**Hand-over after customer visit: pocket transit compass**

The customer supplies geology societies and museum shops. Its buyers want a pocket transit compass: a magnetic needle compass and a slope gauge in one case that shuts. It will spend the week on a desk and the weekend on a hillside, so it must look like an old field instrument and also work. Owners will want to polish it up again after years of use. They expect to sell 1,500 a year, all in northern mid-latitudes.

What they need:

- Shut, it goes into a pouch measuring 90 x 90 x 42 mm inside. Mass is 550 g at most.
- Bearings are read to one degree. The user must see the distant point and the reading together, with the instrument held at waist height.
- Slopes are read to half a degree, up to 80 degrees up or down. The reading must stay put when the instrument is lowered.
- Local declination can be set to any value from outside, with a screwdriver, and then stays set.
- Shutting the case must take the needle off its bearing, with no separate action to forget.
- Anything that folds or opens stays at the angle where it is left.
- A firm finger against any end stop does no harm: 20 N on the lid or the slope control, 10 N on a sight.
- Wind and dust are kept off the needle. It will meet drizzle but not immersion.
- A repairer can reach the glass and needle with hand tools and without marking the case.

The maker is a small brass-working shop. It has no stamping press, and a few people do all the final fitting by hand.

# The design

**Seeing the hill and the needle together**

At waist height the user looks down, so the distant view has to be brought to the scale. A mirror inside the lid does this. A prism at the eye is compact, but it forces the instrument up to the face. A long slotted sight folds up at the front, opposite the lid hinge, and a line down the mirror splits slot and target.

For slopes the case is held on its side. The eye looks through a peep hole in the long sight's tip and a 6.5 mm window in the lid, while the mirror shows the bubble. A short second sight on the lid's edge gives a direct line.

**How large the circle can be**

The case is 71 mm over its flats, and the hinges bring its length to 79.6 mm. A case 81 mm over the flats would still fit the pouch, but its plan area grows by (81/71)² = 1.3. At the same heights that takes 470 g to about 610 g, over the limit. The smaller case holds a 50 mm needle and a ring whose degree lines start at 26.9 mm radius, at a pitch of 0.47 mm.

Aluminium would cut the mass, but the limit doesn't call for it. Brass is non-magnetic, solders, rivets and polishes, and it is this shop's trade.

**A free needle that packs itself away**

An oil-filled capsule would settle faster, but it must stay sealed for years. The needle therefore runs dry, on an agate cup over a hardened steel point. The point touches 2 mm above the needle's top face, so most of the weight hangs below it and keeps the needle level. The 420 stainless pivot is itself magnetic, but it stands on the needle's axis and has no lever to turn it.

A hand-worked lock would be forgotten. Instead the closing lid pushes a pin down 1.3 mm. The pin tips a bronze strip that rocks on a lip in the wall, 3.5 mm from the pin and 32 mm from the pivot. The strip's ring lifts the hub 0.8 mm to the glass, and its flex takes up the remaining travel.

**Declination from outside**

A scale turned by hand would mean taking out the glass. Here the degree ring has 148 teeth underneath, driven by an 18-tooth pinion whose shaft turns in the wall. One turn moves it 360 x 18/148 = 44 degrees, without end. An M2 set screw from below sits in the pinion's groove, keeps it in and clamps it. A fixed index ring above, keyed on the line of the sights, carries the pointer.

**Measuring slope past a post in the middle**

A pendulum needs damping and loses its reading when the case is lowered. A bubble turned by an outside lever keeps it. A hollow spindle round the needle post would leave the post nothing to stand on at the floor, so the spindle passes through 8.5 mm off centre. Its arm is an open frame that swings round the post.

A bowed washer pulls the arm onto a fibre washer with 8 N. At a friction coefficient of 0.2 and 3.8 mm mean radius this holds 6 N mm. The levels weigh about 6 g at 11 mm, or 0.65 N mm. A foot ring on the base guards the lever. Two 2.5 mm pins in the floor stop it at 92 degrees each way, just before the arm can reach the wall.

**Hinges that stay put**

A screw pin could be retightened but can also work loose. Each hinge here is a fork sprung over a knuckle 0.04 mm wider, with a pin riveted until the drag is right. The lid weighs about 130 g, with its centre 38 mm from the pin: 0.13 x 9.81 x 38 = 48 N mm. Its hinge is set to 300 N mm, which also keeps it shut, so there is no catch. It opens with (300 + 48)/73 = 5 N.

**Glass that comes out again**

A threaded bezel needs a fine thread in a wall only 1.5 mm thick at the flats. A split ring needs just a groove. Its 0.35 mm lip springs in, and pliers in two holes narrow its 3 mm gap to free it. Beneath the glass a 1.5 mm silicone cord is squeezed to 1.2 mm.

**Making 1,500 a year without a press**

Body and lid are cast in CC754S brass, then turned, milled and drilled. All the body's ring and glass seats open upward, so one chucking cuts them true to each other. Flat pieces are laser-cut, which needs no dies: C260 brass for dial, arm, degree ring and index ring, spring steel for the needle, phosphor bronze for the lifter. They keep stock thickness, and their scale lines and figures are engraved only 0.15 mm deep. Hub, post, spindle, lifting pin and stop pins are turned from bar. Leaves, long sight and bracket are milled from C360, with round inside corners for the cutter. Pieces whose ends are peened over are C260, which spreads without cracking.

Glass, mirror, vials, jewel, washers, cord and screws are bought.

**Putting it together**

The post and the lever's two stop pins are pressed in from below. The spindle, with its lever riveted on and the bowed washer slipped over it, follows through the floor. Until it is riveted the lever can turn 4 degrees either way on the spindle's flats, and 1.4 degrees would let the arm meet the wall first, so it is held in line with the spindle's square. Dial, fibre washer, arm and levels go on from above, and the levels are trimmed to zero before their screw is tightened. Lifting pin, lifter and pivot come next. The arm is then swung to both stops, with the lifter down and raised, to see that the level tube clears it and the arm clears the wall. Pinion, set screw, degree ring and index ring follow. The needle's two ends look alike, so the north end, which gives the bearing, is lacquered red before the needle is stoned level. The south end, 0.6 mm wide at its tip, is the heavier, against the dip of the northern field; how level the needle stays across the buyers' latitudes is to be tested. Needle, cord, glass and bezel close the case. The sights and lid are riveted up as separate groups, set to their drag, and screwed on last.

**Check against the brief**

*Pouch:* met, 71 x 79.6 x 36.9 mm shut, in 90 x 90 x 42 mm. *Mass:* met, 470 g of the 550 g allowed.

*Bearings to one degree:* to be tested. Pivot friction is estimated at a quarter of a degree, and the ring's 0.1 mm radial play adds 0.1/26.9 = 0.2 degrees. The needle's round tip is 0.4 mm wide and stays within one division; 0.9 mm would span nearly two. The ring is figured every ten degrees, anticlockwise, because the case turns round a needle that stays. The figures have only 1.6 mm between the lines and the index ring, so they are 1.1 mm high, and the pointer hides the one it stands on.

*Target and reading together:* met by the mirror. The lid opens to 180 degrees, and at 135 it turns a level view straight up to the eye.

*Slopes:* the range is met, with 90 degrees of scale and 92 of swing each way. Half a degree is to be tested. The vernier steps by 10 minutes. Its lines are 0.15 mm, or 0.33 degrees, wide; at 0.3 mm each would cover 0.67 degrees, more than the half degree to be read. The dial is figured every ten degrees from level, and the vernier at 30 minutes. But the vernier lies 1.1 mm above the dial's lines, so an eye 11 degrees off square misreads by 0.21 mm, nearly half a degree. If users do so in the test, the arm's inner edge must be brought down to the dial. The friction holds the reading.

*Declination:* any value, met; holding under knocks is to be tested.

*Needle off its bearing when shut:* met, by 0.8 mm. The lifter's closest clearance, to the level tube at the end of the slope swing, is an estimated 0.25 mm with all play taken up. Each assembly is checked there before the rings go in.

*Staying at any angle:* met for the lid at its set drag; the sights are to be tested. All depend on the riveter's hand, and a further tap takes up wear.

*20 N on the lid:* met by calculation. Fully open, 20 N acts 77 mm from the pin, 1,550 N mm. The rear leaf's screws resist it 2.7 mm from the leaf's edge: 1,550/2.7/2 = 290 N each, or 140 MPa. The leaf sees about 170 MPa with its countersinks counted as gone. The lid's own screws, 2.9 mm from its edge, carry slightly less. Brass screws yield at about 340 MPa and half-hard C360 at about 310, but soft C360 at about 125, so the leaves' bar must be ordered half-hard.

*20 N on the slope lever:* met by calculation. At 20 mm it gives 400 N mm. The lever's flank meets its stop pin 13 mm along, with 400/13 = 31 N. This acts 1.4 mm below the floor and bends the 2.5 mm pin to 31 x 1.4/1.53 = 28 MPa; the pin's seat in the floor takes about 65 MPa, where the cast brass yields at about 120. If the arm were the stop, the same push would put about 240 MPa on the faces of the spindle's small square and 60 N into one thin rail of the arm.

*10 N on a sight:* to be tested. The long sight's strip sees under 60 MPa, but when it is laid straight out, the thin edge of its foot takes 10 x 63/2.1 = 300 N at the stop. Folded, its tip lies only 0.6 mm above the glass, and 10 N bends it about 0.7 mm, so a hard press can touch the glass. The tip also folds that way on its own pin, so the glass may take all 10 N. Pressed in the middle, with the cord at 33 mm radius and the point counted as 0.5 mm, it sees 3 x 10/(2π x 1.5²) x (1.22 ln(33/0.5) + 1) = 13 MPa. Plain glass has a strength of about 45 MPa, and brass is too soft to scratch it.

*Wind, dust and drizzle:* to be tested; the case isn't watertight. Drops on the open rim can run down the lifting pin's hole, 1.5 mm round a 1.4 mm pin, and if they reach the needle the pin needs a seal. *Repair:* met, with pliers in the bezel: its lip is free after 2π x 0.35 = 2.2 mm of the 3 mm gap.

design.py (build123d, millimetres) builds the pieces and their assembly, and ends with product, the parts list, where each made piece names the folder of its shop programs. Its other words: bodies: what moves as one, the first standing still; joins: how the copies of a body hold; joints: a tree, each at 0 in the pose drawn; after: joints that move first; holds_by: the pair that keeps a setting, or hand, or load; lifted: off the floor for this move; flexible: thin and springy; stops: copies that meet at the end of a range; couples: gears, screws, belts and cables; followers: pushed along until they touch; order: each copy with the way it comes from, and how far; show: about six seconds of the product at work; comes_out: pulls right out; bends: pressed aside as the other moves; yearly: how many are made in a year; spec: the ratings, loads, sizes and flows of such a product; aside: pushed off its place meanwhile. Part 1 of 2:

FILE: design.py
"""Brass pocket transit: needle compass, clinometer, mirror lid and two folding sights."""
from math import acos, asin, atan2, cos, degrees, hypot, pi, radians, sin, sqrt, tan

from build123d import *


# Case
CASE_R, FLAT, EDGE = 38, 35.5, 0.3
FOOT_H, FOOT_RO, FOOT_RI = 3, 31, 29  # ring that guards the lever
FLOOR_Z, RING_Z, RIM_Z = 5, 14.9, 24
WELL_R, RING_SEAT_R, GLASS_SEAT_R, RIM_R, STEP_H = 32, 32.6, 34, 36.7, 1.6
GROOVE_D, GROOVE_DEEP, GROOVE_Z, GROOVE_Y = 3, 0.6, 10.2, (1.5, 16)
BEZEL_RI, BEZEL_H = 31.6, 1.7
BEZEL_LIP, BEZEL_GAP, PLIER_D, PLIER_X = (0.35, 0.8), 3, 1, 2.8  # a split ring: its lip springs into a groove, its gap lies under the long sight
BEZEL_GROOVE = (0.4, 1)  # depth and width
GLASS_D, GLASS_T, MIRROR_D = 67.5, 1.5, 64.5
RING_GRIP, SEAT_PLAY = 0.04, 0.1  # on the radius
CUSHION, CUSHION_H = (65, 1.5), 1.2  # O-ring under the glass, squeezed 20% when the bezel is in its groove

# Scales: a tick's length is taken in turn from lengths, outward from radius (inward if negative)
DIAL_T, DIAL_R, RING_T, RING_RI, VERNIER_R, TICK_W = 0.6, 31.8, 2, 26.6, 25.7, 0.15
DIAL_FIT = 0.05  # its two reamed holes centre it on post and spindle
DIAL_SCALE = dict(radius=VERNIER_R + 0.3, lengths=[-3.8] + [-2.2] * 4, first=90, step=1, count=181)  # the ticks run in under the vernier
RING_SCALE = dict(radius=RING_RI + 0.3, lengths=[2.9] + [2.3] * 9, first=0, step=1, count=360)  # every tenth is longer
VERNIER_SCALE = dict(radius=VERNIER_R - 0.1, lengths=[1.9] * 6 + [3.3] + [1.9] * 5, first=169, step=11 / 6, count=13)  # steps of 10 minutes, cut through the arm's inner edge; the long line is the index
# Figures: marks are (angle, number)
DIAL_FIGURES = dict(radius=21, size=2.4, marks=[(180 + a, abs(a)) for a in range(-90, 91, 10)])
RING_FIGURES = dict(radius=30.6, size=1.6, marks=[(a - 90, a) for a in range(0, 360, 10)])  # anticlockwise from the pointer
VERNIER_FIGURES = dict(radius=28.2, size=1.6, marks=[(174.5, 30), (185.5, 30)])

# Declination: the degree ring turns under the index ring; the adjuster's pinion drives teeth on its underside
INDEX_RI, INDEX_T = 31.4, 2
RING_PLAY, POINTER_R, POINTER_W, KEY_D, KEY_R = 0.1, 29.3, 2, 3, 33.3  # pointer and key lie on the line of the sights
ADJUSTER_AT, ADJUSTER_END_D, ADJUSTER_END_R = 45, 6, 29.5
ADJUSTER_D, ADJUSTER_PLAY, ADJUSTER_SUNK, ADJUSTER_SLOT = 5.5, 0.05, 0.2, 1
MODULE, PINION_TEETH, PRESSURE, BACKLASH, PINION_W = 0.4, 18, 25, 0.04, 1.2
RING_TEETH, RING_FLANK, RING_ADDENDUM = 148, 30, 0.45  # vee teeth with the pinion's base pitch
LOCK_R, LOCK_SCREW, LOCK_GROOVE = 35, (2, 6), (4.4, 2.1)  # ISO 4766 M2 from below: it keeps the adjuster in and clamps it
PINION_R = MODULE * PINION_TEETH / 2
BASE_R = PINION_R * cos(radians(PRESSURE))
MESH_R = BASE_R / cos(radians(RING_FLANK))
CROWN_R, ADJUSTER_Z, INDEX_Z = MESH_R * RING_TEETH / PINION_TEETH, RING_Z + RING_ADDENDUM - MESH_R, RING_Z + RING_T + RING_PLAY
GLASS_Z = INDEX_Z + INDEX_T + CUSHION_H
BEZEL_GROOVE_Z = GLASS_Z + GLASS_T + BEZEL_LIP[1] - BEZEL_GROOVE[1]

# Lid, measured up from the face that shuts on the rim
LID_H, LIP_H, LIP_R, LID_BORE_R, NOTCH_W, NOTCH_H = 8.5, 1.5, 36.9, 34, 21.6, 4
MIRROR_SEAT_R, MIRROR_H, MIRROR_RING_RI, WINDOW_D, WINDOW_Y, LINE_W = 32.5, 5.5, 31.2, 6.5, 23.5, 0.2
MIRROR_ROOM = 0.2  # the ring stands off the bonded mirror

# Hinges
HINGE_W, KNUCKLE_R, KNUCKLE_W, KNUCKLE_ROOM, RELIEF, WING_R = 19, 2, 7, 3, 1.2, 2.15
LAND_H, LAND_L = 1.1, 2.6  # a step under the case leaf's knuckles stops the long sight 3 degrees past straight
LEAF_T, LEAF_L, SCREW_X, SCREW_L = 2.3, 15.5, 5.75, 12.8
LID_SCREW_L = 6.6
LID_GAP, SIGHT_GAP = 0.2, 0.15  # lid and long sight clear the rim beside their hinges, so that both fold right down
CORNER_R, FORK_CORNER_R = 1, 0.75  # milled inside corners
PIN_D, BRACKET_PIN_D, TIP_PIN_D = 2.2, 1.5, 1.2
PIN_PLAY, PIN_HEAD = 0.03, 0.4  # by which the eyes, and the riveted ends in their countersinks, are wider than a pin
# Each fork is sprung over a knuckle that is wider by its grip.
# The pin is a rivet: it is peened until the greased cheeks have their drag, 300 N mm for the lid; a further tap takes up wear.
KNUCKLE_GRIP = 0.04
HINGE_Y, LID_PIN_Z = FLAT + LEAF_T, RIM_Z - 0.8
LID_RISE = RIM_Z + LID_GAP - LID_PIN_Z
LID_LEAF_L = LID_RISE + LID_H
CASE_SCREW = dict(d=2, length=6, head=3.8, clear=2.2, sink=4.4)  # ISO 2009 M2
LID_SCREW = dict(CASE_SCREW, length=5)

# Sights, measured from their pins
SIGHT_T, SIGHT_L, TIP_W, SIGHT_FOOT, SIGHT_WAIST = 2.5, 48, 10, 5.5, (6.8, 22)
SLOT_ENDS = ((8.9, 3.5), (40.4, 2.8))  # place and radius
TONGUE_W, TONGUE_L, FORK_L, FORK_ROUND, SHOULDER_L = 4, 3.2, 3.7, 1.5, 1.35
TONGUE_TAIL_W = 3.7  # the tongue rubs only round its pin, where the fork is springy
PEEP_D, PEEP_L, PEEP_SINK, HORN_L, POINT_L, POINT_W, SCALLOP_R = 2.6, 9.6, 4.2, 11.8, 15.4, 0.5, 5
LID_SIGHT_W, LID_SIGHT_TAIL, LID_SIGHT_OUT, LID_SIGHT_UP = 9, 1.4, 1.9, 2.9
BRACKET_W, BRACKET_H, BRACKET_NOSE, BRACKET_TOE, LUG_SLOPE, LUG_GAP = 20, 4.4, 4, 1.5, 55, 9.4
BRACKET_BACK, WEB_Y = 6, 1
BRACKET_SCREW = dict(d=1.6, length=5, head=3, high=1.1)  # ISO 1207 M1.6
BRACKET_SCREW_AT, BRACKET_CLEAR, BRACKET_BORE, BRACKET_SUNK, BRACKET_TAP = (7.35, 2.2), 1.8, 3.3, 1.8, 3
SIGHT_INSET = KNUCKLE_R - SIGHT_T / 2
SIGHT_PIN_Z = RIM_Z + SIGHT_GAP + SIGHT_T - KNUCKLE_R
WEB_H = LID_SIGHT_UP - SIGHT_T / 2

# Needle
NEEDLE_L, NEEDLE_W, NEEDLE_T, NEEDLE_TIP, NEEDLE_HOLLOW, NEEDLE_Z = 50, 6.4, 0.5, 0.4, 0.4, 16.2
SOUTH_TIP = 0.6  # its extra weight balances the field's dip; it is stoned level after magnetising
HUB_D, HUB_H, HUB_CONE, HUB_GROOVE = 6, 2.7, (3.6, 0.8), (0.5, 1.3, 5.2)
HUB_STEM_D, HUB_HEAD_D, HEAD_H = 4.2, 4.8, 0.5
HUB_BORE, JEWEL_D, JEWEL_H, JEWEL_CUP = 1.6, 3, 1.5, 0.8
POST_D, POST_Z = 3, 10
POST_GRIP, POST_HEAD, POST_HOLE = 0.025, (4, 0.4), (1, 4)  # the head is sunk in the base
PIVOT_D, PIVOT_CONE = POST_HOLE[0] - 0.04, 17
PIVOT_TIP_R, JEWEL_CUP_R = 0.06, 0.15  # a lapped ball in a round-bottomed vee: the needle settles within a quarter of a degree
HUB_Z, JEWEL_SEAT_D = NEEDLE_Z + NEEDLE_T, JEWEL_D + 0.05
NEEDLE_LIFT = GLASS_Z - HUB_Z - HUB_H
PIVOT_Z = POST_Z - POST_HOLE[1]
PIVOT_L = HUB_Z + HUB_H - JEWEL_H + JEWEL_CUP - PIVOT_Z

# Needle lifter: its bend rocks on the lip of a pocket in the wall
FLEX = 7  # degrees that the tail goes on once the hub is at the glass: the arm bends and holds it there with 0.2 N
LIFT_AT, LIFT_PIN_R, LIFT_HOLE_D, LIFT_PIN_D = 136, 35.5, 1.5, 1.4
LIFT_HOLE_Z, NECK_D, NECK_L, PIN_FOOT = 11.5, 0.7, 1, 0.5
POCKET_D, POCKET_R, POCKET_Z, POCKET_H = 16, 36.9, 13.3, 2.5
LIFTER_T, LIFTER_W, LIFTER_EYE, LIFTER_HOLE, LIFTER_SHIFT = 0.3, 2.4, 9, 2.8, 0.6
LIFTER_TAIL, TAIL_BEND, TAIL_R, FORK_W = 4.4, 18, 0.6, 0.9
LIFT_PIN_AT = Vector(LIFT_PIN_R, 0).rotate(Axis.Z, LIFT_AT)
ROCK_Z, PIN_ARM, PIN_BEARS = POCKET_Z + LIFTER_T + TAIL_R, LIFT_PIN_R - WELL_R, sqrt(LIFT_PIN_D**2 - FORK_W**2) / 2
DROOP = degrees(atan2(POCKET_Z - POST_Z, WELL_R))
RAISE = degrees(atan2(NEEDLE_Z - HEAD_H + NEEDLE_LIFT - LIFTER_T - POCKET_Z, WELL_R + HUB_HEAD_D / 2))
NECK_Z, NECK_LOW = [ROCK_Z - TAIL_R / cos(a) + (PIN_ARM + PIN_BEARS) * tan(a)
                    for a in (radians(TAIL_BEND + DROOP), radians(TAIL_BEND - RAISE - FLEX))]
PIN_SHUT_Z = RIM_Z + LID_GAP * (FLAT + LIFT_PIN_AT.Y) / (FLAT + HINGE_Y)
PIN_STROKE, LIFT_PIN_L = NECK_Z - NECK_LOW, PIN_SHUT_Z - NECK_LOW

# Clinometer, measured from its spindle
SPINDLE_X, SPINDLE_D, SPINDLE_FLATS, SPINDLE_PLAY, SPINDLE_HEAD_D = 8.5, 5, 4, 0.05, 6
ARM_SWING = 92  # each way, to the stops
ARM_SCREW = dict(d=2.5, length=5, head=4.5, high=1.8)  # ISO 1207 M2.5
SQUARE, SQUARE_R, SQUARE_PLAY = 3.8, 0.6, 0.02  # the spindle's top drives the arm
WASHER, FRICTION_T, ARM_WASHER = (10, 5.3), 0.5, (6, 2.7, 0.5)  # M5 fibre washer; ISO 7089 M2.5
WAVE_D, WAVE_T, WAVE_GAP = 15, 0.25, 0.6  # a bowed washer, 1 high when free and elastic until flat, pulls the arm down with 8 N
LEVER_T, LEVER_L, LEVER_BOSS_R, LEVER_END_R = 1.5, 17, 8, 3
STOP_D, STOP_Z, STOP_L, STOP_ALONG = 2.5, 0.5, 4.4, 13  # two pins in the floor meet the lever's flanks at full swing
LEVER_LEAN = degrees(asin((LEVER_BOSS_R - LEVER_END_R) / LEVER_L))
LEVER_STOPS = [Pos(SPINDLE_X, 0) * Rot(Z=side * (180 + ARM_SWING - LEVER_LEAN))
               * Pos(STOP_ALONG, side * (LEVER_BOSS_R + (STOP_D + POST_GRIP) / 2 + 0.02)) for side in (-1, 1)]
ARM_T, ARM_RAIL, ARM_BAR, ARM_BACK, ARM_WIDE, ARM_NARROW, ARM_BOSS_R = 0.6, 1.8, 3.3, 12.5, 14, 10.5, 4.3
CARRIER_T, CARRIER_W, CARRIER_END = 0.8, 7, 1.5
TUBE_D, TUBE_BORE, TUBE_L, TUBE_WINDOW, TUBE_VIAL = 6.5, 5.3, 16, 5, (5, 15)
TUBE_AT = (10.3, 4)
CUP_D, CUP_RIM, CUP_ROUND, CUP_H, CUP_AT, ROUND_VIAL = 10, (11.4, 1.6), 0.8, 6.5, (10.8, -13.5), (8, 5.5)
CUP_PEG, TUBE_SLOT = 4, 2.4  # they locate cup and tube for soldering
TUBE_Z = sqrt(TUBE_D**2 - TUBE_SLOT**2) / 2
ARM_Z = FLOOR_Z + DIAL_T + FRICTION_T
LEVER_Z = FOOT_H - WAVE_GAP - LEVER_T
SPINDLE_TOP = ARM_Z + ARM_T - 0.1

LID_OPEN, SIGHT_UP, LID_SIGHT_IN, ARM_TURN, NEEDLE_TURN = 85, 87, 5, -32, -27

BASE = (Align.CENTER, Align.CENTER, Align.MIN)
TOP = (Align.CENTER, Align.CENTER, Align.MAX)
LEFT = (Align.MIN, Align.CENTER)


def turned(*outline):
    """A solid of revolution about Z, from (radius, height) corners; a third number is the radius of an arc that ends there."""
    with BuildPart() as part:
        with BuildSketch(Plane.XZ):
            with BuildLine():
                for start, end in zip(outline, outline[1:] + outline[:1]):
                    RadiusArc(start[:2], end[:2], end[2]) if end[2:] else Line(start[:2], end)
            make_face()
        revolve(axis=Axis.Z)
    return part.part


def ticks(top, radius, lengths, first, step, count):
    """The lines of a scale, to be taken from a sheet whose face is at top."""
    with BuildPart() as lines:
        with BuildSketch(Plane.XY.offset(top)):
            for start, length in enumerate(lengths):
                with Locations(*[Rot(Z=first + k * step) * Pos(radius + length / 2, 0) for k in range(start, count, len(lengths))]):
                    Rectangle(abs(length), TICK_W)
        extrude(amount=-min(TICK_W, top / 4))
    return lines.part


def figures(top, radius, size, marks):
    """The figures of a scale, to be taken from a sheet whose face is at top. Their feet are toward the middle."""
    with BuildPart() as signs:
        with BuildSketch(Plane.XY.offset(top)):
            for angle, number in marks:
                with Locations(Rot(Z=angle) * Pos(radius, 0) * Rot(Z=-90)):
                    Text(str(number), size, align=(Align.CENTER, Align.CENTER))
        extrude(amount=TICK_W, both=True)
    return signs.part


def double_d(play=0):
    with BuildSketch() as section:
        Circle((SPINDLE_D - SPINDLE_PLAY + play) / 2)
        Rectangle(2 * SPINDLE_D, SPINDLE_FLATS + play, mode=Mode.INTERSECT)
    return section.sketch


BODY_OUTSIDE = [(0, FOOT_H), (FOOT_RI, FOOT_H), (FOOT_RI, 0), (FOOT_RO, 0), (FOOT_RO, FOOT_H),
                (CASE_R - EDGE, FOOT_H), (CASE_R, FOOT_H + EDGE), (CASE_R, RIM_Z - STEP_H - EDGE),
                (CASE_R - EDGE, RIM_Z - STEP_H), (RIM_R, RIM_Z - STEP_H), (RIM_R, RIM_Z - EDGE), (RIM_R - EDGE, RIM_Z)]
BODY_INSIDE = [(GLASS_SEAT_R, RIM_Z), (GLASS_SEAT_R, INDEX_Z), (RING_SEAT_R, INDEX_Z),
               (RING_SEAT_R, RING_Z), (WELL_R, RING_Z), (WELL_R, FLOOR_Z), (0, FLOOR_Z)]
POST_SEAT_D, POST_SEAT_Z = POST_HEAD[0] + 0.5, FOOT_H + POST_HEAD[1] + 0.05
ADJUSTER = Rot(Z=ADJUSTER_AT) * Pos(Z=ADJUSTER_Z) * Rot(Y=90)
LOCK = Rot(Z=ADJUSTER_AT) * Pos(LOCK_R, 0, ADJUSTER_Z - LOCK_GROOVE[0] / 2)


def make_body():
    with BuildPart() as body:
        add(turned(*BODY_OUTSIDE, *BODY_INSIDE))
        Box(2 * FLAT, 2 * FLAT, RIM_Z, align=BASE, mode=Mode.INTERSECT)
        # finger groove
        with BuildSketch(Plane.XY.offset(GROOVE_Z)):
            with Locations((GROOVE_DEEP - FLAT - GROOVE_D / 2, sum(GROOVE_Y) / 2)):
                SlotCenterToCenter(GROOVE_Y[1] - GROOVE_Y[0], GROOVE_D, rotation=90)
            split(bisect_by=Plane.YZ.offset(GROOVE_DEEP - FLAT - GROOVE_D / 2))
        revolve(axis=Axis((GROOVE_DEEP - FLAT - GROOVE_D / 2, 0, GROOVE_Z), (0, 1, 0)), mode=Mode.SUBTRACT)
        with Locations((0, 0, BEZEL_GROOVE_Z)):
            Cylinder(GLASS_SEAT_R + BEZEL_GROOVE[0], BEZEL_GROOVE[1], align=BASE, mode=Mode.SUBTRACT)
        with Locations((0, -KEY_R, INDEX_Z)):
            Cylinder(KEY_D / 2, RIM_Z, align=BASE, mode=Mode.SUBTRACT)
        with Locations(ADJUSTER):
            Cylinder(ADJUSTER_D / 2, 2 * CASE_R, align=BASE, mode=Mode.SUBTRACT)
        with Locations(LOCK):
            Cylinder(LOCK_SCREW[0] / 2, ADJUSTER_Z, align=TOP, mode=Mode.SUBTRACT)
        Hole(POST_D / 2)
        Cylinder(POST_SEAT_D / 2, POST_SEAT_Z, align=BASE, mode=Mode.SUBTRACT)
        with Locations((SPINDLE_X, 0)):
            Hole(SPINDLE_D / 2)
        with Locations(*LEVER_STOPS):
            Hole(STOP_D / 2)
        with Locations(Pos(LIFT_PIN_AT) * Pos(Z=LIFT_HOLE_Z)):
            Cylinder(LIFT_HOLE_D / 2, RIM_Z, align=BASE, mode=Mode.SUBTRACT)
        with Locations(Rot(Z=LIFT_AT) * Pos(POCKET_R - POCKET_D / 2, 0, POCKET_Z)):
            Cylinder(POCKET_D / 2, POCKET_H, align=BASE, mode=Mode.SUBTRACT)
        for wall, z in ((Plane.XZ, SIGHT_PIN_Z), (Plane.XZ.rotated((0, 0, 180)), LID_PIN_Z)):
            with Locations(wall.offset(FLAT)), Locations((-SCREW_X, z - SCREW_L), (SCREW_X, z - SCREW_L)):
                Cylinder(CASE_SCREW["d"] / 2, 6, align=TOP, mode=Mode.SUBTRACT)
    return body.part


LID_OUTSIDE = [(0, LID_H), (CASE_R - EDGE, LID_H), (CASE_R, LID_H - EDGE), (CASE_R, EDGE - LIP_H), (CASE_R - EDGE, -LIP_H)]
LID_INSIDE = [(LIP_R, -LIP_H), (LIP_R, 0), (LID_BORE_R, 0), (LID_BORE_R, NOTCH_H), (MIRROR_SEAT_R, NOTCH_H),
              (MIRROR_SEAT_R, MIRROR_H + GLASS_T), (0, MIRROR_H + GLASS_T)]
LID_SCREW_H = LID_SCREW_L - LID_RISE
BRACKET_HOLES = [(side * BRACKET_SCREW_AT[0], BRACKET_SCREW_AT[1] - FLAT) for side in (-1, 1)]


def make_lid():
    with BuildPart() as lid:
        add(turned(*LID_OUTSIDE, *LID_INSIDE))
        Box(2 * FLAT, 2 * FLAT, 3 * LID_H, mode=Mode.INTERSECT)
        # the flats' feather ends are taken off the lips
        with Locations((0, 0, -LIP_H)):
            Box(2 * CASE_R, NOTCH_W, LIP_H, align=BASE, mode=Mode.SUBTRACT)
            Box(NOTCH_W, 2 * CASE_R, LIP_H, align=BASE, mode=Mode.SUBTRACT)
        with Locations((0, -FLAT, NOTCH_H)):
            Box(NOTCH_W, 12, LID_H, align=TOP, mode=Mode.SUBTRACT)
        with Locations((0, WINDOW_Y)):
            Hole(WINDOW_D / 2)
        with Locations(*[(x, FLAT, LID_SCREW_H) for x in (-SCREW_X, SCREW_X)]):
            Cylinder(LID_SCREW["d"] / 2, 10, rotation=(90, 0, 0), mode=Mode.SUBTRACT)
        with Locations(*[(x, y, LID_H) for x, y in BRACKET_HOLES]):
            Hole(BRACKET_SCREW["d"] / 2, BRACKET_TAP)
    return lid.part


def retainer(inner, outer, high, lip=None):
    """Section of a ring that holds glass; lip: (how far it stands out, its height)."""
    foot = outer + lip[0] if lip else outer
    step = [(foot, lip[1]), (outer, lip[1])] if lip else []
    return [(inner, 0), (foot - 0.2, 0), (foot, 0.2), *step, (outer, high - EDGE), (outer - EDGE, high),
            (inner + 0.6, high), (inner, high - 0.6)]


BEZEL = retainer(BEZEL_RI, GLASS_SEAT_R, BEZEL_H, BEZEL_LIP)
MIRROR_RING = retainer(MIRROR_RING_RI, MIRROR_SEAT_R + RING_GRIP, MIRROR_H - MIRROR_ROOM - NOTCH_H)
PLIER_HOLES = [(side * PLIER_X, -(BEZEL_RI + GLASS_SEAT_R) / 2) for side in (-1, 1)]


def make_bezel():
    """Pliers in the two holes draw it together, and it lifts out."""
    with BuildPart() as bezel:
        add(turned(*BEZEL))
        with Locations((0, -GLASS_SEAT_R)):
            Box(BEZEL_GAP, 10, BEZEL_H, align=BASE, mode=Mode.SUBTRACT)
        with Locations(*PLIER_HOLES):
            Hole(PLIER_D / 2)
    return bezel.part


def make_mirror_ring():
    return turned(*MIRROR_RING)


def make_glass():
    with BuildPart() as glass:
        Cylinder(GLASS_D / 2, GLASS_T, align=BASE)
    return glass.part


def make_cushion(bore, cord):
    with BuildPart() as cushion:
        Torus((bore + cord) / 2, cord / 2)
    return cushion.part


def make_mirror():
    with BuildPart() as mirror:
        Cylinder(MIRROR_D / 2, GLASS_T, align=BASE)
        Box(LINE_W, MIRROR_D, LINE_W, align=BASE, mode=Mode.SUBTRACT)  # scribed sighting line
        with Locations((0, WINDOW_Y)):
            Hole(WINDOW_D / 2)  # the clear spot in the silvering
    return mirror.part

def make_dial():
    with BuildPart() as dial:
        Cylinder(DIAL_R, DIAL_T, align=BASE)
        Hole((POST_D + DIAL_FIT) / 2)
        with Locations((SPINDLE_X, 0)):
            Hole((SPINDLE_D - SPINDLE_PLAY + DIAL_FIT) / 2)
            add(ticks(DIAL_T, **DIAL_SCALE), mode=Mode.SUBTRACT)
            add(figures(DIAL_T, **DIAL_FIGURES), mode=Mode.SUBTRACT)
    return dial.part


def half_tooth(r):
    """Half the angle, in radians, of a pinion tooth at radius r."""
    pitch, here = radians(PRESSURE), acos(min(BASE_R / r, 1))
    return (pi * MODULE / 2 - BACKLASH) / (2 * PINION_R) + tan(pitch) - pitch - tan(here) + here


GAP_DEEP, GAP_L = RING_ADDENDUM + (MESH_R * half_tooth(MESH_R) + BACKLASH) / tan(radians(RING_FLANK)), PINION_W + 0.2


def make_degree_ring():
    half = GAP_DEEP * tan(radians(RING_FLANK))
    with BuildPart() as gap:
        with BuildSketch(Plane.YZ):
            Polygon((-half, 0), (half, 0), (0, GAP_DEEP), align=None)
        extrude(amount=GAP_L / 2, both=True)
        with GridLocations(GAP_L, 0, 2, 1):
            Cone(half, 0, GAP_DEEP, align=BASE)
    with BuildPart() as ring:
        Cylinder(RING_SEAT_R - SEAT_PLAY, RING_T, align=BASE)
        Hole(RING_RI)
        add(ticks(RING_T, **RING_SCALE), mode=Mode.SUBTRACT)
        add(figures(RING_T, **RING_FIGURES), mode=Mode.SUBTRACT)
        with PolarLocations(CROWN_R, RING_TEETH, ADJUSTER_AT):
            add(gap.part, mode=Mode.SUBTRACT)
    return ring.part


def make_index_ring():
    """It carries the glass and keeps the degree ring down. Declination is read at its pointer."""
    with BuildPart() as ring:
        with BuildSketch():
            Circle(GLASS_SEAT_R - SEAT_PLAY)
            Circle(INDEX_RI, mode=Mode.SUBTRACT)
            with Locations((0, -KEY_R)):
                Circle((KEY_D - SEAT_PLAY) / 2)
            add(taper((-INDEX_RI - POINTER_W / 2, POINTER_W / 2), (-POINTER_R - TICK_W, TICK_W)), rotation=90)
        extrude(amount=INDEX_T)
    return ring.part


def pinion_section():
    root, radii = PINION_R - 1.25 * MODULE, (BASE_R, PINION_R, PINION_R + MODULE)
    with BuildSketch() as tooth:
        with BuildLine():
            flank = ThreePointArc(*[Vector(r, 0).rotate(Axis.Z, degrees(half_tooth(r))) for r in radii])
            Line((0, 0), flank @ 0)
            Line(flank @ 1, ((flank @ 1).X, 0))
            mirror(about=Plane.XZ)
        make_face()
    with BuildSketch() as section:
        Circle(root)
        with PolarLocations(0, PINION_TEETH):
            add(tooth.sketch)
    return section.sketch


JOURNAL_R, ADJUSTER_TOP, PINION_ENDS = (ADJUSTER_D - ADJUSTER_PLAY) / 2, CASE_R - ADJUSTER_SUNK, (CROWN_R - PINION_W / 2, CROWN_R + PINION_W / 2)

ADJUSTER_END = [(ADJUSTER_END_D / 2 - EDGE, ADJUSTER_END_R), (ADJUSTER_END_D / 2, ADJUSTER_END_R + EDGE), (ADJUSTER_END_D / 2, PINION_ENDS[0])]
LOCK_ENDS = (LOCK_R - LOCK_GROOVE[1] / 2, LOCK_R + LOCK_GROOVE[1] / 2)


def make_adjuster():
    """Along Z, measured from the middle of the case; the slotted end lies in the wall."""
    waist, (near, far) = LOCK_GROOVE[0] / 2, LOCK_ENDS
    with BuildPart() as adjuster:
        add(turned((0, ADJUSTER_END_R), *ADJUSTER_END, (JOURNAL_R, PINION_ENDS[0]), (JOURNAL_R, near), (waist, near), (waist, far),
                   (JOURNAL_R, far), (JOURNAL_R, ADJUSTER_TOP), (0, ADJUSTER_TOP)))
        with BuildSketch(Plane.XY.offset(CROWN_R)):
            add(pinion_section())
        extrude(amount=PINION_W / 2, both=True)
        with Locations((0, 0, ADJUSTER_TOP)):
            Box(ADJUSTER_D, ADJUSTER_SLOT, 2 * ADJUSTER_SLOT, mode=Mode.SUBTRACT)
    return adjuster.part


def make_needle():
    with BuildPart() as needle:
        with BuildSketch():
            for tip, turn in ((NEEDLE_TIP, 180), (SOUTH_TIP, 0)):
                add(taper((0, NEEDLE_W / 2), ((NEEDLE_L - tip) / 2, tip / 2), NEEDLE_HOLLOW), rotation=turn)
            Circle(HUB_STEM_D / 2 + SEAT_PLAY, mode=Mode.SUBTRACT)
        extrude(amount=NEEDLE_T)
    return needle.part


def taper(big, small, hollow=0):
    """Two circles on X, each (place, radius), joined by their tangents or by hollow flanks."""
    (x0, r0), (x1, r1) = big, small
    lean = asin((r0 - r1) / (x1 - x0))
    a, b = [Vector(x + r * sin(lean), r * cos(lean)) for x, r in (big, small)]
    with BuildSketch() as shape:
        with BuildLine():
            for start, end in ((a, b), ((b.X, -b.Y), (a.X, -a.Y))):
                SagittaArc(start, end, -hollow) if hollow else Line(start, end)
            ThreePointArc(b, (x1 + r1, 0), (b.X, -b.Y))
            ThreePointArc((a.X, -a.Y), (x0 - r0, 0), a)
        make_face()
    return shape.sketch


HUB_BLANK_L = NEEDLE_T + HEAD_H * (HUB_HEAD_D**2 - HUB_BORE**2) / (HUB_STEM_D**2 - HUB_BORE**2)


def make_hub(staked=True):
    """Its stem is spun over under the needle; before that it is a plain tube."""
    r, (low, high, neck) = HUB_D / 2, HUB_GROOVE
    with BuildPart() as hub:
        add(turned((0, 0), (r, 0), (r, low), (neck / 2, low), (neck / 2, high), (r, high),
                   (r, HUB_H - HUB_CONE[1]), (HUB_CONE[0] / 2, HUB_H), (0, HUB_H)))
        Cylinder(HUB_STEM_D / 2, NEEDLE_T if staked else HUB_BLANK_L, align=TOP)
        if staked:
            with Locations((0, 0, -NEEDLE_T)):
                Cylinder(HUB_HEAD_D / 2, HEAD_H, align=TOP)
        with Locations((0, 0, HUB_H)):
            CounterBoreHole(HUB_BORE / 2, JEWEL_SEAT_D / 2, JEWEL_H)
    return hub.part


def make_jewel():
    flank = Vector(JEWEL_CUP_R, 0).rotate(Axis.Z, 45) + Vector(0, JEWEL_CUP - JEWEL_CUP_R)
    return turned((flank.X + flank.Y, 0), (JEWEL_D / 2, 0), (JEWEL_D / 2, JEWEL_H), (0, JEWEL_H), (0, JEWEL_CUP), (flank.X, flank.Y, JEWEL_CUP_R))


POST_OUTSIDE = [(POST_D / 2 - 0.25, POST_Z), (POST_D / 2 - 0.05, POST_Z - 0.2), (POST_D / 2 - 0.05, FLOOR_Z + DIAL_T + 0.3),
                ((POST_D + POST_GRIP) / 2, FLOOR_Z + DIAL_T), ((POST_D + POST_GRIP) / 2, POST_SEAT_Z), (POST_HEAD[0] / 2, POST_SEAT_Z),
                (POST_HEAD[0] / 2, POST_SEAT_Z - POST_HEAD[1])]


def make_post():
    with BuildPart() as post:
        add(turned((0, POST_Z), *POST_OUTSIDE, (0, POST_SEAT_Z - POST_HEAD[1])))
        with Locations((0, 0, POST_Z)):
            Hole(POST_HOLE[0] / 2, POST_HOLE[1])
    return post.part


def pivot_ball(angle):
    return PIVOT_TIP_R * cos(radians(angle)), PIVOT_L - PIVOT_TIP_R * (1 - sin(radians(angle)))


PIVOT_NECK = pivot_ball(PIVOT_CONE)
PIVOT_SHOULDER = PIVOT_NECK[1] - (PIVOT_D / 2 - PIVOT_NECK[0]) / tan(radians(PIVOT_CONE))


def make_pivot():
    return turned((0, 0), (PIVOT_D / 2, 0), (PIVOT_D / 2, PIVOT_SHOULDER), PIVOT_NECK, (0, PIVOT_L, -PIVOT_TIP_R))


def lifter_blank():
    """The bend begins at x = 0; the tail points along +X."""
    with BuildSketch() as blank:
        with Locations((-WELL_R, 0)):
            Rectangle(WELL_R + LIFTER_TAIL, LIFTER_W, align=LEFT)
        with Locations((-WELL_R - LIFTER_SHIFT, 0)):
            Circle(LIFTER_EYE / 2)
        fillet(blank.vertices().filter_by_position(Axis.X, -WELL_R, -WELL_R / 2).filter_by(lambda v: abs(v.Y) > 1), 3)
        with Locations((-WELL_R - LIFTER_SHIFT, 0)):
            Circle(LIFTER_HOLE / 2, mode=Mode.SUBTRACT)
        with Locations((LIFTER_TAIL, 0)):  # the fork holds the pin by its neck
            SlotCenterToCenter(2 * (LIFTER_TAIL - PIN_ARM + 0.2), FORK_W, mode=Mode.SUBTRACT)
    return blank.sketch


def make_lifter():
    """The origin is the centre of its bend, about which it rocks."""
    flat = extrude(Pos(Z=-LIFTER_T - TAIL_R) * lifter_blank(), LIFTER_T, dir=(0, 0, 1))
    with BuildPart() as lifter:
        add(split(flat, Plane.YZ, Keep.BOTTOM, mode=Mode.PRIVATE))
        revolve(lifter.faces().sort_by(Axis.X)[-1], Axis((0, 0, 0), (0, -1, 0)), TAIL_BEND)
        add(split(flat, Plane.YZ, Keep.TOP, mode=Mode.PRIVATE), rotation=(0, -TAIL_BEND, 0))
    return lifter.part


def make_lifting_pin():
    r, neck = LIFT_PIN_D / 2, NECK_D / 2
    return turned((0, -NECK_L - PIN_FOOT), (r, -NECK_L - PIN_FOOT), (r, -NECK_L), (neck, -NECK_L), (neck, 0), (r, 0),
                  (r, LIFT_PIN_L - 0.2), (r - 0.2, LIFT_PIN_L), (0, LIFT_PIN_L))


def make_arm():
    """An open frame with the vernier toward -X. Its pointed end just clears the wall at full swing each way."""
    reach, well = WELL_R - 0.2, Vector(-SPINDLE_X, 0).rotate(Axis.Z, ARM_SWING)
    point, corner = [well.X - sqrt(reach**2 - (y - well.Y) ** 2) for y in (0, ARM_NARROW)]
    with BuildPart() as arm:
        with BuildSketch() as outline:
            with BuildLine():
                RadiusArc((point, 0), (corner, ARM_NARROW), reach)
                Polyline((corner, ARM_NARROW), (ARM_BAR, ARM_WIDE), (ARM_BACK, ARM_WIDE), (ARM_BACK, 0))
                mirror(about=Plane.XZ)
            make_face()
            fillet(outline.vertices().group_by(Axis.X)[-1].filter_by(lambda v: abs(v.Y) > 1), 3)
        extrude(amount=ARM_T)
        with BuildSketch() as opening:
            end, near, far = -VERNIER_R - EDGE, ARM_NARROW - ARM_RAIL, ARM_WIDE - ARM_RAIL
            Polygon((end, -near), (ARM_BAR, -far), (ARM_BAR, far), (end, near), align=None)
            Circle(VERNIER_R, mode=Mode.INTERSECT)
            Circle(ARM_BOSS_R, mode=Mode.SUBTRACT)
            Rectangle(ARM_BACK, 2 * ARM_BOSS_R, align=LEFT, mode=Mode.SUBTRACT)
            fillet(opening.vertices().group_by(Axis.X)[-1], 1)
            RectangleRounded(SQUARE + SQUARE_PLAY, SQUARE + SQUARE_PLAY, SQUARE_R)
        extrude(amount=ARM_T, mode=Mode.SUBTRACT)
        add(ticks(ARM_T, **VERNIER_SCALE), mode=Mode.SUBTRACT)
        add(figures(ARM_T, **VERNIER_FIGURES), mode=Mode.SUBTRACT)
    return arm.part


def make_level_carrier():
    """The arm screw clamps it on the arm. With the screw eased it turns, to centre the bubble at the vernier's zero."""
    end = TUBE_AT[1] + TUBE_L / 2 + CARRIER_END
    with BuildPart() as carrier:
        with BuildSketch() as outline:
            with Locations((TUBE_AT[0], (end + CUP_AT[1]) / 2)):
                RectangleRounded(CARRIER_W, end - CUP_AT[1], 2)
            Circle(ARM_BOSS_R)
            Rectangle(TUBE_AT[0], 2 * ARM_BOSS_R, align=LEFT)
            fillet(outline.vertices().filter_by(lambda v: abs(v.Y) < ARM_BOSS_R + 1 and 1 < v.X < TUBE_AT[0]), 1)
            Circle(ARM_WASHER[1] / 2, mode=Mode.SUBTRACT)
            with Locations(CUP_AT):
                Circle(CUP_D / 2)
                Circle(CUP_PEG / 2, mode=Mode.SUBTRACT)
            with Locations(TUBE_AT):
                Rectangle(TUBE_SLOT, TUBE_L + 2 * SEAT_PLAY, mode=Mode.SUBTRACT)
        extrude(amount=CARRIER_T)
    return carrier.part


SPINDLE_CORE, SPINDLE_TAP = 2.05, 4.6  # tapped M2.5
SPINDLE_BLANK_Z = LEVER_Z - HEAD_H * (SPINDLE_HEAD_D**2 - SPINDLE_CORE**2) / (4 / pi * double_d().area - SPINDLE_CORE**2)


def make_spindle(staked=True):
    """A square for the arm and two flats for the lever, over which the lower end is riveted."""
    low = LEVER_Z if staked else SPINDLE_BLANK_Z
    with BuildPart() as spindle:
        with Locations((0, 0, low)):
            Cylinder((SPINDLE_D - SPINDLE_PLAY) / 2, ARM_Z - low, align=BASE)
        with BuildSketch(Plane.XY.offset(ARM_Z)):
            RectangleRounded(SQUARE, SQUARE, SQUARE_R)
        extrude(amount=SPINDLE_TOP - ARM_Z)
        with Locations((0, 0, LEVER_Z + LEVER_T)), GridLocations(0, SPINDLE_FLATS + 1, 1, 2):
            Box(SPINDLE_D, 1, SPINDLE_D, align=TOP, mode=Mode.SUBTRACT)
        if staked:
            with Locations((0, 0, LEVER_Z)):
                Cylinder(SPINDLE_HEAD_D / 2, HEAD_H, align=TOP)
        with Locations((0, 0, SPINDLE_TOP)):
            CounterBoreHole(SPINDLE_CORE / 2, ARM_SCREW["d"] / 2, SPINDLE_TAP)
    return spindle.part


def make_lever():
    with BuildPart() as lever:
        with BuildSketch():
            add(taper((0, LEVER_BOSS_R), (LEVER_L, LEVER_END_R)), rotation=180)
            add(double_d(2 * SEAT_PLAY), mode=Mode.SUBTRACT)
        extrude(amount=LEVER_T)
    return lever.part


def make_stop_pin():
    r = (STOP_D + POST_GRIP) / 2
    return turned((0, 0), (r, 0), (r, STOP_L - 0.2), (r - 0.2, STOP_L), (0, STOP_L))


def make_level_tube():
    with BuildPart() as tube:
        Cylinder(TUBE_D / 2, TUBE_L, rotation=(90, 0, 0))
        Cylinder(TUBE_BORE / 2, TUBE_L, rotation=(90, 0, 0), mode=Mode.SUBTRACT)
        Cylinder(TUBE_WINDOW / 2, TUBE_D, align=BASE, mode=Mode.SUBTRACT)
    return tube.part


CUP_BORE, CUP_FLOOR = ROUND_VIAL[0] + 0.3, CUP_H - ROUND_VIAL[1] - 0.2
CUP_PEG_R, CUP_PEG_L = CUP_PEG / 2 - SEAT_PLAY, CARRIER_T - 0.1


def make_level_cup():
    rim, under = CUP_RIM[0] / 2, CUP_H - CUP_RIM[1]
    with BuildPart() as cup:
        add(turned((0, -CUP_PEG_L), (CUP_PEG_R, -CUP_PEG_L), (CUP_PEG_R, 0), (CUP_D / 2, 0), (CUP_D / 2, under),
                   (rim, under), (rim, CUP_H), (0, CUP_H)))
        fillet(cup.edges().sort_by(Axis.Z)[-1], CUP_ROUND)
        with Locations((0, 0, CUP_H)):
            Hole(CUP_BORE / 2, CUP_H - CUP_FLOOR)
    return cup.part


def make_vial(d, length):
    with BuildPart() as vial:
        Cylinder(d / 2, length, align=BASE)
        fillet(vial.edges().filter_by(GeomType.CIRCLE), 0.5)
    return vial.part


def make_pin(d, length, play=0):
    """A hinge pin along Z, riveted flush at both ends; with play, its hole."""
    r, head, half = (d + play) / 2, (d + PIN_HEAD) / 2, length / 2
    return turned((0, -half), (head, -half), (r, head - r - half), (r, half + r - head), (head, half), (0, half))


def hinge_leaf(length, screw_l, screw, gaps, land=False):
    """The pin lies on X, in the plane of the outer face; the plate hangs below it. gaps: (from, to) for the other leaf."""
    with BuildPart() as leaf:
        with BuildSketch(Plane.YZ):
            Circle(KNUCKLE_R)
            Polygon((0, 0), (0, -length), (LEAF_T, -length), (LEAF_T, -RELIEF), (KNUCKLE_R, -RELIEF), (KNUCKLE_R, 0), align=None)
            if land:
                Rectangle(LAND_H, LAND_L, align=(Align.MAX, Align.MAX))
        extrude(amount=HINGE_W / 2, both=True)
        add(make_pin(PIN_D, HINGE_W, PIN_PLAY), rotation=(0, 90, 0), mode=Mode.SUBTRACT)
        with BuildSketch(Plane.XZ):
            for x0, x1 in gaps:
                with Locations((x0, KNUCKLE_ROOM)):
                    RectangleRounded(x1 - x0, 4 * KNUCKLE_ROOM, CORNER_R, align=LEFT)
        extrude(amount=LEAF_T, both=True, mode=Mode.SUBTRACT)
        with Locations(Plane.XZ), Locations((-SCREW_X, -screw_l), (SCREW_X, -screw_l)):
            CounterSinkHole(screw["clear"] / 2, screw["sink"] / 2, counter_sink_angle=90)
    return leaf.part


MIDDLE_W = KNUCKLE_W + KNUCKLE_GRIP
CASE_GAPS = [(-KNUCKLE_W / 2, KNUCKLE_W / 2)]
LID_GAPS = [(-HINGE_W / 2 - 1.5, -MIDDLE_W / 2), (MIDDLE_W / 2, HINGE_W / 2 + 1.5)]


def make_case_leaf():
    return hinge_leaf(LEAF_L, SCREW_L, CASE_SCREW, CASE_GAPS, land=True)


def make_rear_leaf():
    return hinge_leaf(LEAF_L, SCREW_L, CASE_SCREW, CASE_GAPS)


def make_lid_leaf():
    return hinge_leaf(LID_LEAF_L, LID_SCREW_L, LID_SCREW, LID_GAPS)


SIGHT_END, TIP_PIN_L = SIGHT_L + SIGHT_T / 2, TIP_W + 0.05


def sight_outline():
    with BuildSketch() as outline:
        with BuildLine():
            Polyline((0, RELIEF), (HINGE_W / 2, RELIEF), (HINGE_W / 2, SIGHT_FOOT))
            ThreePointArc((HINGE_W / 2, SIGHT_FOOT), SIGHT_WAIST, (TIP_W / 2, SIGHT_END))
            Line((TIP_W / 2, SIGHT_END), (0, SIGHT_END))
            mirror(about=Plane.YZ)
        make_face()
    return outline.sketch


def make_long_sight():
    """It lies along +Y from its pin on X, outer face up."""
    with BuildPart() as sight:
        with BuildSketch(Plane.XY.offset(KNUCKLE_R)):
            add(sight_outline())
            add(taper(*SLOT_ENDS), rotation=90, mode=Mode.SUBTRACT)
            with Locations((0, SIGHT_L)):
                RectangleRounded(TONGUE_W - KNUCKLE_GRIP, 2 * FORK_L, FORK_CORNER_R, mode=Mode.SUBTRACT)
        extrude(amount=-SIGHT_T, dir=(0, 0, 1))
        # the fork's inner corner is round, so that the tip folds one way only
        fillet(sight.edges().filter_by(Axis.X).group_by(Axis.Y)[-1].group_by(Axis.Z)[0], FORK_ROUND)
        with BuildSketch(Plane.YZ):
            Circle(WING_R)
        extrude(amount=HINGE_W, both=True, mode=Mode.SUBTRACT)
        with BuildSketch(Plane.YZ):
            Circle(KNUCKLE_R)
            with Locations((0, SIGHT_INSET)):
                Rectangle(2 * KNUCKLE_R, SIGHT_T, align=LEFT)
        extrude(amount=MIDDLE_W / 2, both=True)
        Cylinder((PIN_D + PIN_PLAY) / 2, HINGE_W, rotation=(0, 90, 0), mode=Mode.SUBTRACT)
        with Locations((0, SIGHT_L, SIGHT_INSET)):
            add(make_pin(TIP_PIN_D, TIP_PIN_L, PIN_PLAY), rotation=(0, 90, 0), mode=Mode.SUBTRACT)
    return sight.part

def peep_leaf(heel, corner, sunk, pin_d):
    """A pointed leaf along +Y from its pin on X. heel: the corners of its right half, up to the horn."""
    horn = (heel[-1][0], HORN_L)
    with BuildPart() as leaf:
        with BuildSketch() as outline:
            with BuildLine():
                Polyline(*heel, horn)
                RadiusArc(horn, (POINT_W / 2, POINT_L), SCALLOP_R)
                Line((POINT_W / 2, POINT_L), (0, POINT_L))
                mirror(about=Plane.YZ)
            make_face()
            fillet(outline.vertices().group_by(Axis.Y)[0].filter_by(lambda v: abs(v.X) > 1), corner)
        extrude(amount=SIGHT_T / 2, both=True)
        with Locations(sunk.offset(SIGHT_T / 2)), Locations((0, PEEP_L)):
            CounterSinkHole(PEEP_D / 2, PEEP_SINK / 2, counter_sink_angle=90)
        Cylinder((pin_d + PIN_PLAY) / 2, 2 * TIP_W, rotation=(0, 90, 0), mode=Mode.SUBTRACT)
    return leaf.part


def make_sight_tip():
    heel = [(0, -TONGUE_L), (TONGUE_TAIL_W / 2, -TONGUE_L), (TONGUE_TAIL_W / 2, -SHOULDER_L),
            (TONGUE_W / 2, -SHOULDER_L), (TONGUE_W / 2, SHOULDER_L), (TIP_W / 2, SHOULDER_L)]
    return peep_leaf(heel, FORK_CORNER_R, Plane.XY.rotated((0, 180, 0)), TIP_PIN_D)


HEEL_W = LUG_GAP + KNUCKLE_GRIP  # only the lid sight's heel rubs on the lugs


def make_lid_sight():
    heel = [(0, -LID_SIGHT_TAIL), (HEEL_W / 2, -LID_SIGHT_TAIL), (HEEL_W / 2, LID_SIGHT_TAIL), (LID_SIGHT_W / 2, LID_SIGHT_TAIL)]
    return peep_leaf(heel, EDGE, Plane.XY, BRACKET_PIN_D)


NOSE_H = (BRACKET_NOSE - BRACKET_TOE) * tan(radians(LUG_SLOPE))
LUG = [(BRACKET_BACK, 0), (-BRACKET_TOE, 0), (-BRACKET_NOSE, NOSE_H), (-BRACKET_NOSE, BRACKET_H - EDGE),
       (EDGE - BRACKET_NOSE, BRACKET_H), (BRACKET_BACK, BRACKET_H)]


def make_sight_bracket():
    """Two lugs on a thin web. The origin is the middle of the lid's front top edge."""
    with BuildPart() as bracket:
        with BuildSketch(Plane.YZ):
            Polygon(*LUG, align=None)
        extrude(amount=BRACKET_W / 2, both=True)
        with Locations((0, -LID_SIGHT_OUT, LID_SIGHT_UP)):
            add(make_pin(BRACKET_PIN_D, BRACKET_W, PIN_PLAY), rotation=(0, 90, 0), mode=Mode.SUBTRACT)
        with Locations((0, 0, WEB_H)):
            Box(LUG_GAP, BRACKET_W, BRACKET_H, align=BASE, mode=Mode.SUBTRACT)
        with BuildSketch(), Locations((0, WEB_Y)):
            RectangleRounded(LUG_GAP, BRACKET_W, CORNER_R, align=(Align.CENTER, Align.MAX))
        extrude(amount=WEB_H, mode=Mode.SUBTRACT)
        with Locations(*[(x, y + FLAT, BRACKET_H) for x, y in BRACKET_HOLES]):
            CounterBoreHole(BRACKET_CLEAR / 2, BRACKET_BORE / 2, BRACKET_SUNK)
    return bracket.part


def make_countersunk_screw(d, length, head, sink, **_):
    """The origin is the mouth of its countersink."""
    with BuildPart() as screw:
        add(turned((0, 0), (head / 2, 0), (head / 2, (head - sink) / 2), (d / 2, (d - sink) / 2), (d / 2, -length), (0, -length)))
        Box(head, d / 4, d / 2, mode=Mode.SUBTRACT)
    return screw.part


def make_cheese_screw(d, length, head, high):
    with BuildPart() as screw:
        Cylinder(head / 2, high, align=BASE)
        fillet(screw.edges().sort_by(Axis.Z)[-1], 0.4)
        Cylinder(d / 2, length, align=TOP)
        with Locations((0, 0, high)):
            Box(head, d / 4, high * 0.8, mode=Mode.SUBTRACT)
    return screw.part


def make_set_screw(d, length):
    """The origin is its flat tip."""
    with BuildPart() as screw:
        Cylinder(d / 2, length, align=TOP)
        with Locations((0, 0, -length)):
            Box(d, d / 8, 0.8 * d, mode=Mode.SUBTRACT)
    return screw.part

def make_washer(outside, bore, thick):
    with BuildPart() as washer:
        Cylinder(outside / 2, thick, align=BASE)
        Hole(bore / 2)
    return washer.part


def make_wave_washer():
    """As fitted: its rim stands on z = 0 at two places."""
    with BuildPart() as washer:
        with BuildSketch(Plane.XZ):
            with BuildLine():
                for z in (0, WAVE_T):
                    ThreePointArc((-WAVE_D / 2, z), (0, z + WAVE_GAP - WAVE_T), (WAVE_D / 2, z))
                for x in (-WAVE_D / 2, WAVE_D / 2):
                    Line((x, 0), (x, WAVE_T))
            make_face()
        extrude(amount=WAVE_D, both=True)
        add(make_washer(WAVE_D - 0.02, WASHER[1], 2 * WAVE_GAP), mode=Mode.INTERSECT)
    return washer.part


# Where the moving groups stand
LID_HINGE, SIGHT_HINGE = Pos(0, HINGE_Y, LID_PIN_Z), Pos(0, -HINGE_Y, SIGHT_PIN_Z)
LID = LID_HINGE * Rot(X=-LID_OPEN) * Pos(0, -HINGE_Y, LID_RISE)
LID_LEAF = LID_HINGE * Rot(X=180 - LID_OPEN)
REAR_LEAF = LID_HINGE * Rot(Z=180)
BRACKET = LID * Pos(0, -FLAT, LID_H)
LID_SIGHT = BRACKET * Pos(0, -LID_SIGHT_OUT, LID_SIGHT_UP) * Rot(X=LID_SIGHT_IN - 90) * Rot(Y=180)
SIGHT = SIGHT_HINGE * Rot(X=SIGHT_UP)
TIP = SIGHT * Pos(0, SIGHT_L, SIGHT_INSET)
CLINO = Pos(SPINDLE_X, 0) * Rot(Z=ARM_TURN)
LEVELS = CLINO * Pos(Z=ARM_Z + ARM_T + CARRIER_T)
TUBE = LEVELS * Pos(*TUBE_AT, TUBE_Z)
LIFTER = Rot(Z=LIFT_AT) * Pos(WELL_R, 0, ROCK_Z) * Rot(Y=-DROOP)
ALONG_X = Rot(Y=90)


def screwed(leaf, screw_l, turns):
    return [leaf * Pos(x, 0, -screw_l) * Rot(90, 0, turn) for x, turn in zip((-SCREW_X, SCREW_X), turns)]


if __name__ == "__main__":
    hinge_pin, stop_pin = make_pin(PIN_D, HINGE_W), make_stop_pin()
    case_screw, lid_screw = make_countersunk_screw(**CASE_SCREW), make_countersunk_screw(**LID_SCREW)
    bracket_screw = make_cheese_screw(**BRACKET_SCREW)
    assembly = Compound(children=[
        Location() * make_body(),  # Body-1
        Pos(Z=FLOOR_Z) * make_dial(),  # Dial-1
        Pos(Z=RING_Z) * make_degree_ring(),  # Degree ring-1
        Pos(Z=INDEX_Z) * make_index_ring(),  # Index ring-1
        ADJUSTER * make_adjuster(),  # Adjuster-1
        LOCK * make_set_screw(*LOCK_SCREW),  # Adjuster screw-1
        Pos(Z=GLASS_Z - CUSHION_H / 2) * make_cushion(*CUSHION),  # Glass cushion-1
        Pos(Z=GLASS_Z) * make_glass(),  # Glass-1
        Pos(Z=GLASS_Z + GLASS_T) * make_bezel(),  # Bezel-1
        Location() * make_post(),  # Post-1
        *[at * Pos(Z=STOP_Z) * stop_pin for at in LEVER_STOPS],  # Stop pin
        Pos(Z=PIVOT_Z) * make_pivot(),  # Pivot-1
        Pos(Z=NEEDLE_Z) * Rot(Z=NEEDLE_TURN) * make_needle(),  # Needle-1
        Pos(Z=HUB_Z) * make_hub(),  # Hub-1
        Pos(Z=HUB_Z + HUB_H - JEWEL_H) * make_jewel(),  # Jewel-1
        LIFTER * make_lifter(),  # Lifter-1
        Pos(LIFT_PIN_AT) * Pos(Z=NECK_Z) * make_lifting_pin(),  # Lifting pin-1
        CLINO * make_spindle(),  # Spindle-1
        CLINO * Pos(Z=LEVER_Z) * make_lever(),  # Lever-1
        CLINO * Pos(Z=LEVER_Z + LEVER_T) * make_wave_washer(),  # Wave washer-1
        CLINO * Pos(Z=ARM_Z - FRICTION_T) * make_washer(*WASHER, FRICTION_T),  # Friction washer-1
        CLINO * Pos(Z=ARM_Z) * make_arm(),  # Arm-1
        LEVELS * Pos(Z=-CARRIER_T) * make_level_carrier(),  # Level carrier-1
        LEVELS * make_washer(*ARM_WASHER),  # Arm washer-1
        LEVELS * Pos(Z=ARM_WASHER[2]) * Rot(Z=70) * make_cheese_screw(**ARM_SCREW),  # Arm screw-1
        TUBE * make_level_tube(),  # Level tube-1
        TUBE * Rot(X=90) * Pos(Z=-TUBE_VIAL[1] / 2) * make_vial(*TUBE_VIAL),  # Tube vial-1
        LEVELS * Pos(*CUP_AT) * make_level_cup(),  # Level cup-1
        LEVELS * Pos(*CUP_AT, CUP_FLOOR) * make_vial(*ROUND_VIAL),  # Round vial-1
        SIGHT_HINGE * make_case_leaf(),  # Case leaf-1
        REAR_LEAF * make_rear_leaf(),  # Rear leaf-1
        *[at * case_screw for leaf in (SIGHT_HINGE, REAR_LEAF) for at in screwed(leaf, SCREW_L, (100, 135))],  # Case screw
        *[at * ALONG_X * hinge_pin for at in (SIGHT_HINGE, LID_HINGE)],  # Hinge pin
        SIGHT * make_long_sight(),  # Long sight-1
        TIP * make_sight_tip(),  # Sight tip-1
        TIP * ALONG_X * make_pin(TIP_PIN_D, TIP_PIN_L),  # Tip pin-1
        LID * make_lid(),  # Lid-1
        LID * Pos(Z=MIRROR_H) * make_mirror(),  # Mirror-1
        LID * Pos(Z=MIRROR_H - MIRROR_ROOM) * Rot(X=180) * make_mirror_ring(),  # Mirror ring-1
        LID_LEAF * make_lid_leaf(),  # Lid leaf-1
        BRACKET * make_sight_bracket(),  # Sight bracket-1
        LID_SIGHT * make_lid_sight(),  # Lid sight-1
        LID_SIGHT * ALONG_X * make_pin(BRACKET_PIN_D, BRACKET_W),  # Lid sight pin-1
        *[at * lid_screw for at in screwed(LID_LEAF, LID_SCREW_L, (0, 0))],  # Lid screw
        *[LID * Pos(x, y, LID_H + BRACKET_H - BRACKET_SUNK) * bracket_screw for x, y in BRACKET_HOLES],  # Bracket screw
    ])


def made(folder, material="brass C360", finish="brass", **more):
    return {"folder": folder, "material": material, "finish": finish, **more}


def brass_screw(name, d, length, pitch, start):
    return {"bought": name, "material": "brass", "finish": "brass",
            "threads": [{"male": True, "d": d, "pitch": pitch, "from": [0, 0, start], "to": [0, 0, -length]}]}


def hinge(name, on, moves, at, axis, ends, **more):
    return {"name": name, "type": "hinge", "on": on, "moves": moves, "at": at.position, "axis": axis, "range": ends, **more}


def put(copy, way, travel=30):
    return {"put": copy if isinstance(copy, list) else [copy], "from": way, "travel": travel}


def group(name, first, *steps):
    return {"group": name, "steps": [{"put": [first]}, *steps]}


X, UP, DOWN = Vector(1, 0, 0), Vector(0, 0, 1), Vector(0, 0, -1)
LID_UP, LID_REAR, ADJUSTER_OUT = Plane(LID).z_dir, Plane(LID).y_dir, Plane(ADJUSTER).z_dir
LID_SHUT = -LID_OPEN - degrees(atan2(LID_GAP, HINGE_Y + FLAT))
SIGHT_FOLD = -SIGHT_UP - degrees(atan2(SIGHT_GAP, HINGE_Y - sqrt(GLASS_SEAT_R**2 - (HINGE_W / 2) ** 2)))
SIGHT_BACK = 180 + degrees(atan2(RELIEF, KNUCKLE_R) - asin(LAND_H / hypot(RELIEF, KNUCKLE_R))) - SIGHT_UP
TIP_FOLD = 180 - 2 * degrees(atan2(SIGHT_T / 2, SHOULDER_L))
TIP_BACK = 45 - degrees(asin(SHOULDER_L / hypot(SIGHT_T / 2, SIGHT_T / 2)))
LID_SIGHT_FOLD = 270 + LID_SIGHT_IN
LIFTER_SWING = DROOP + RAISE
ARM_ENDS = [side * ARM_SWING - ARM_TURN for side in (-1, 1)]
PACKED = {"sight": SIGHT_FOLD, "lid sight": LID_SIGHT_FOLD}

product = {
    "name": "Brass pocket transit compass",
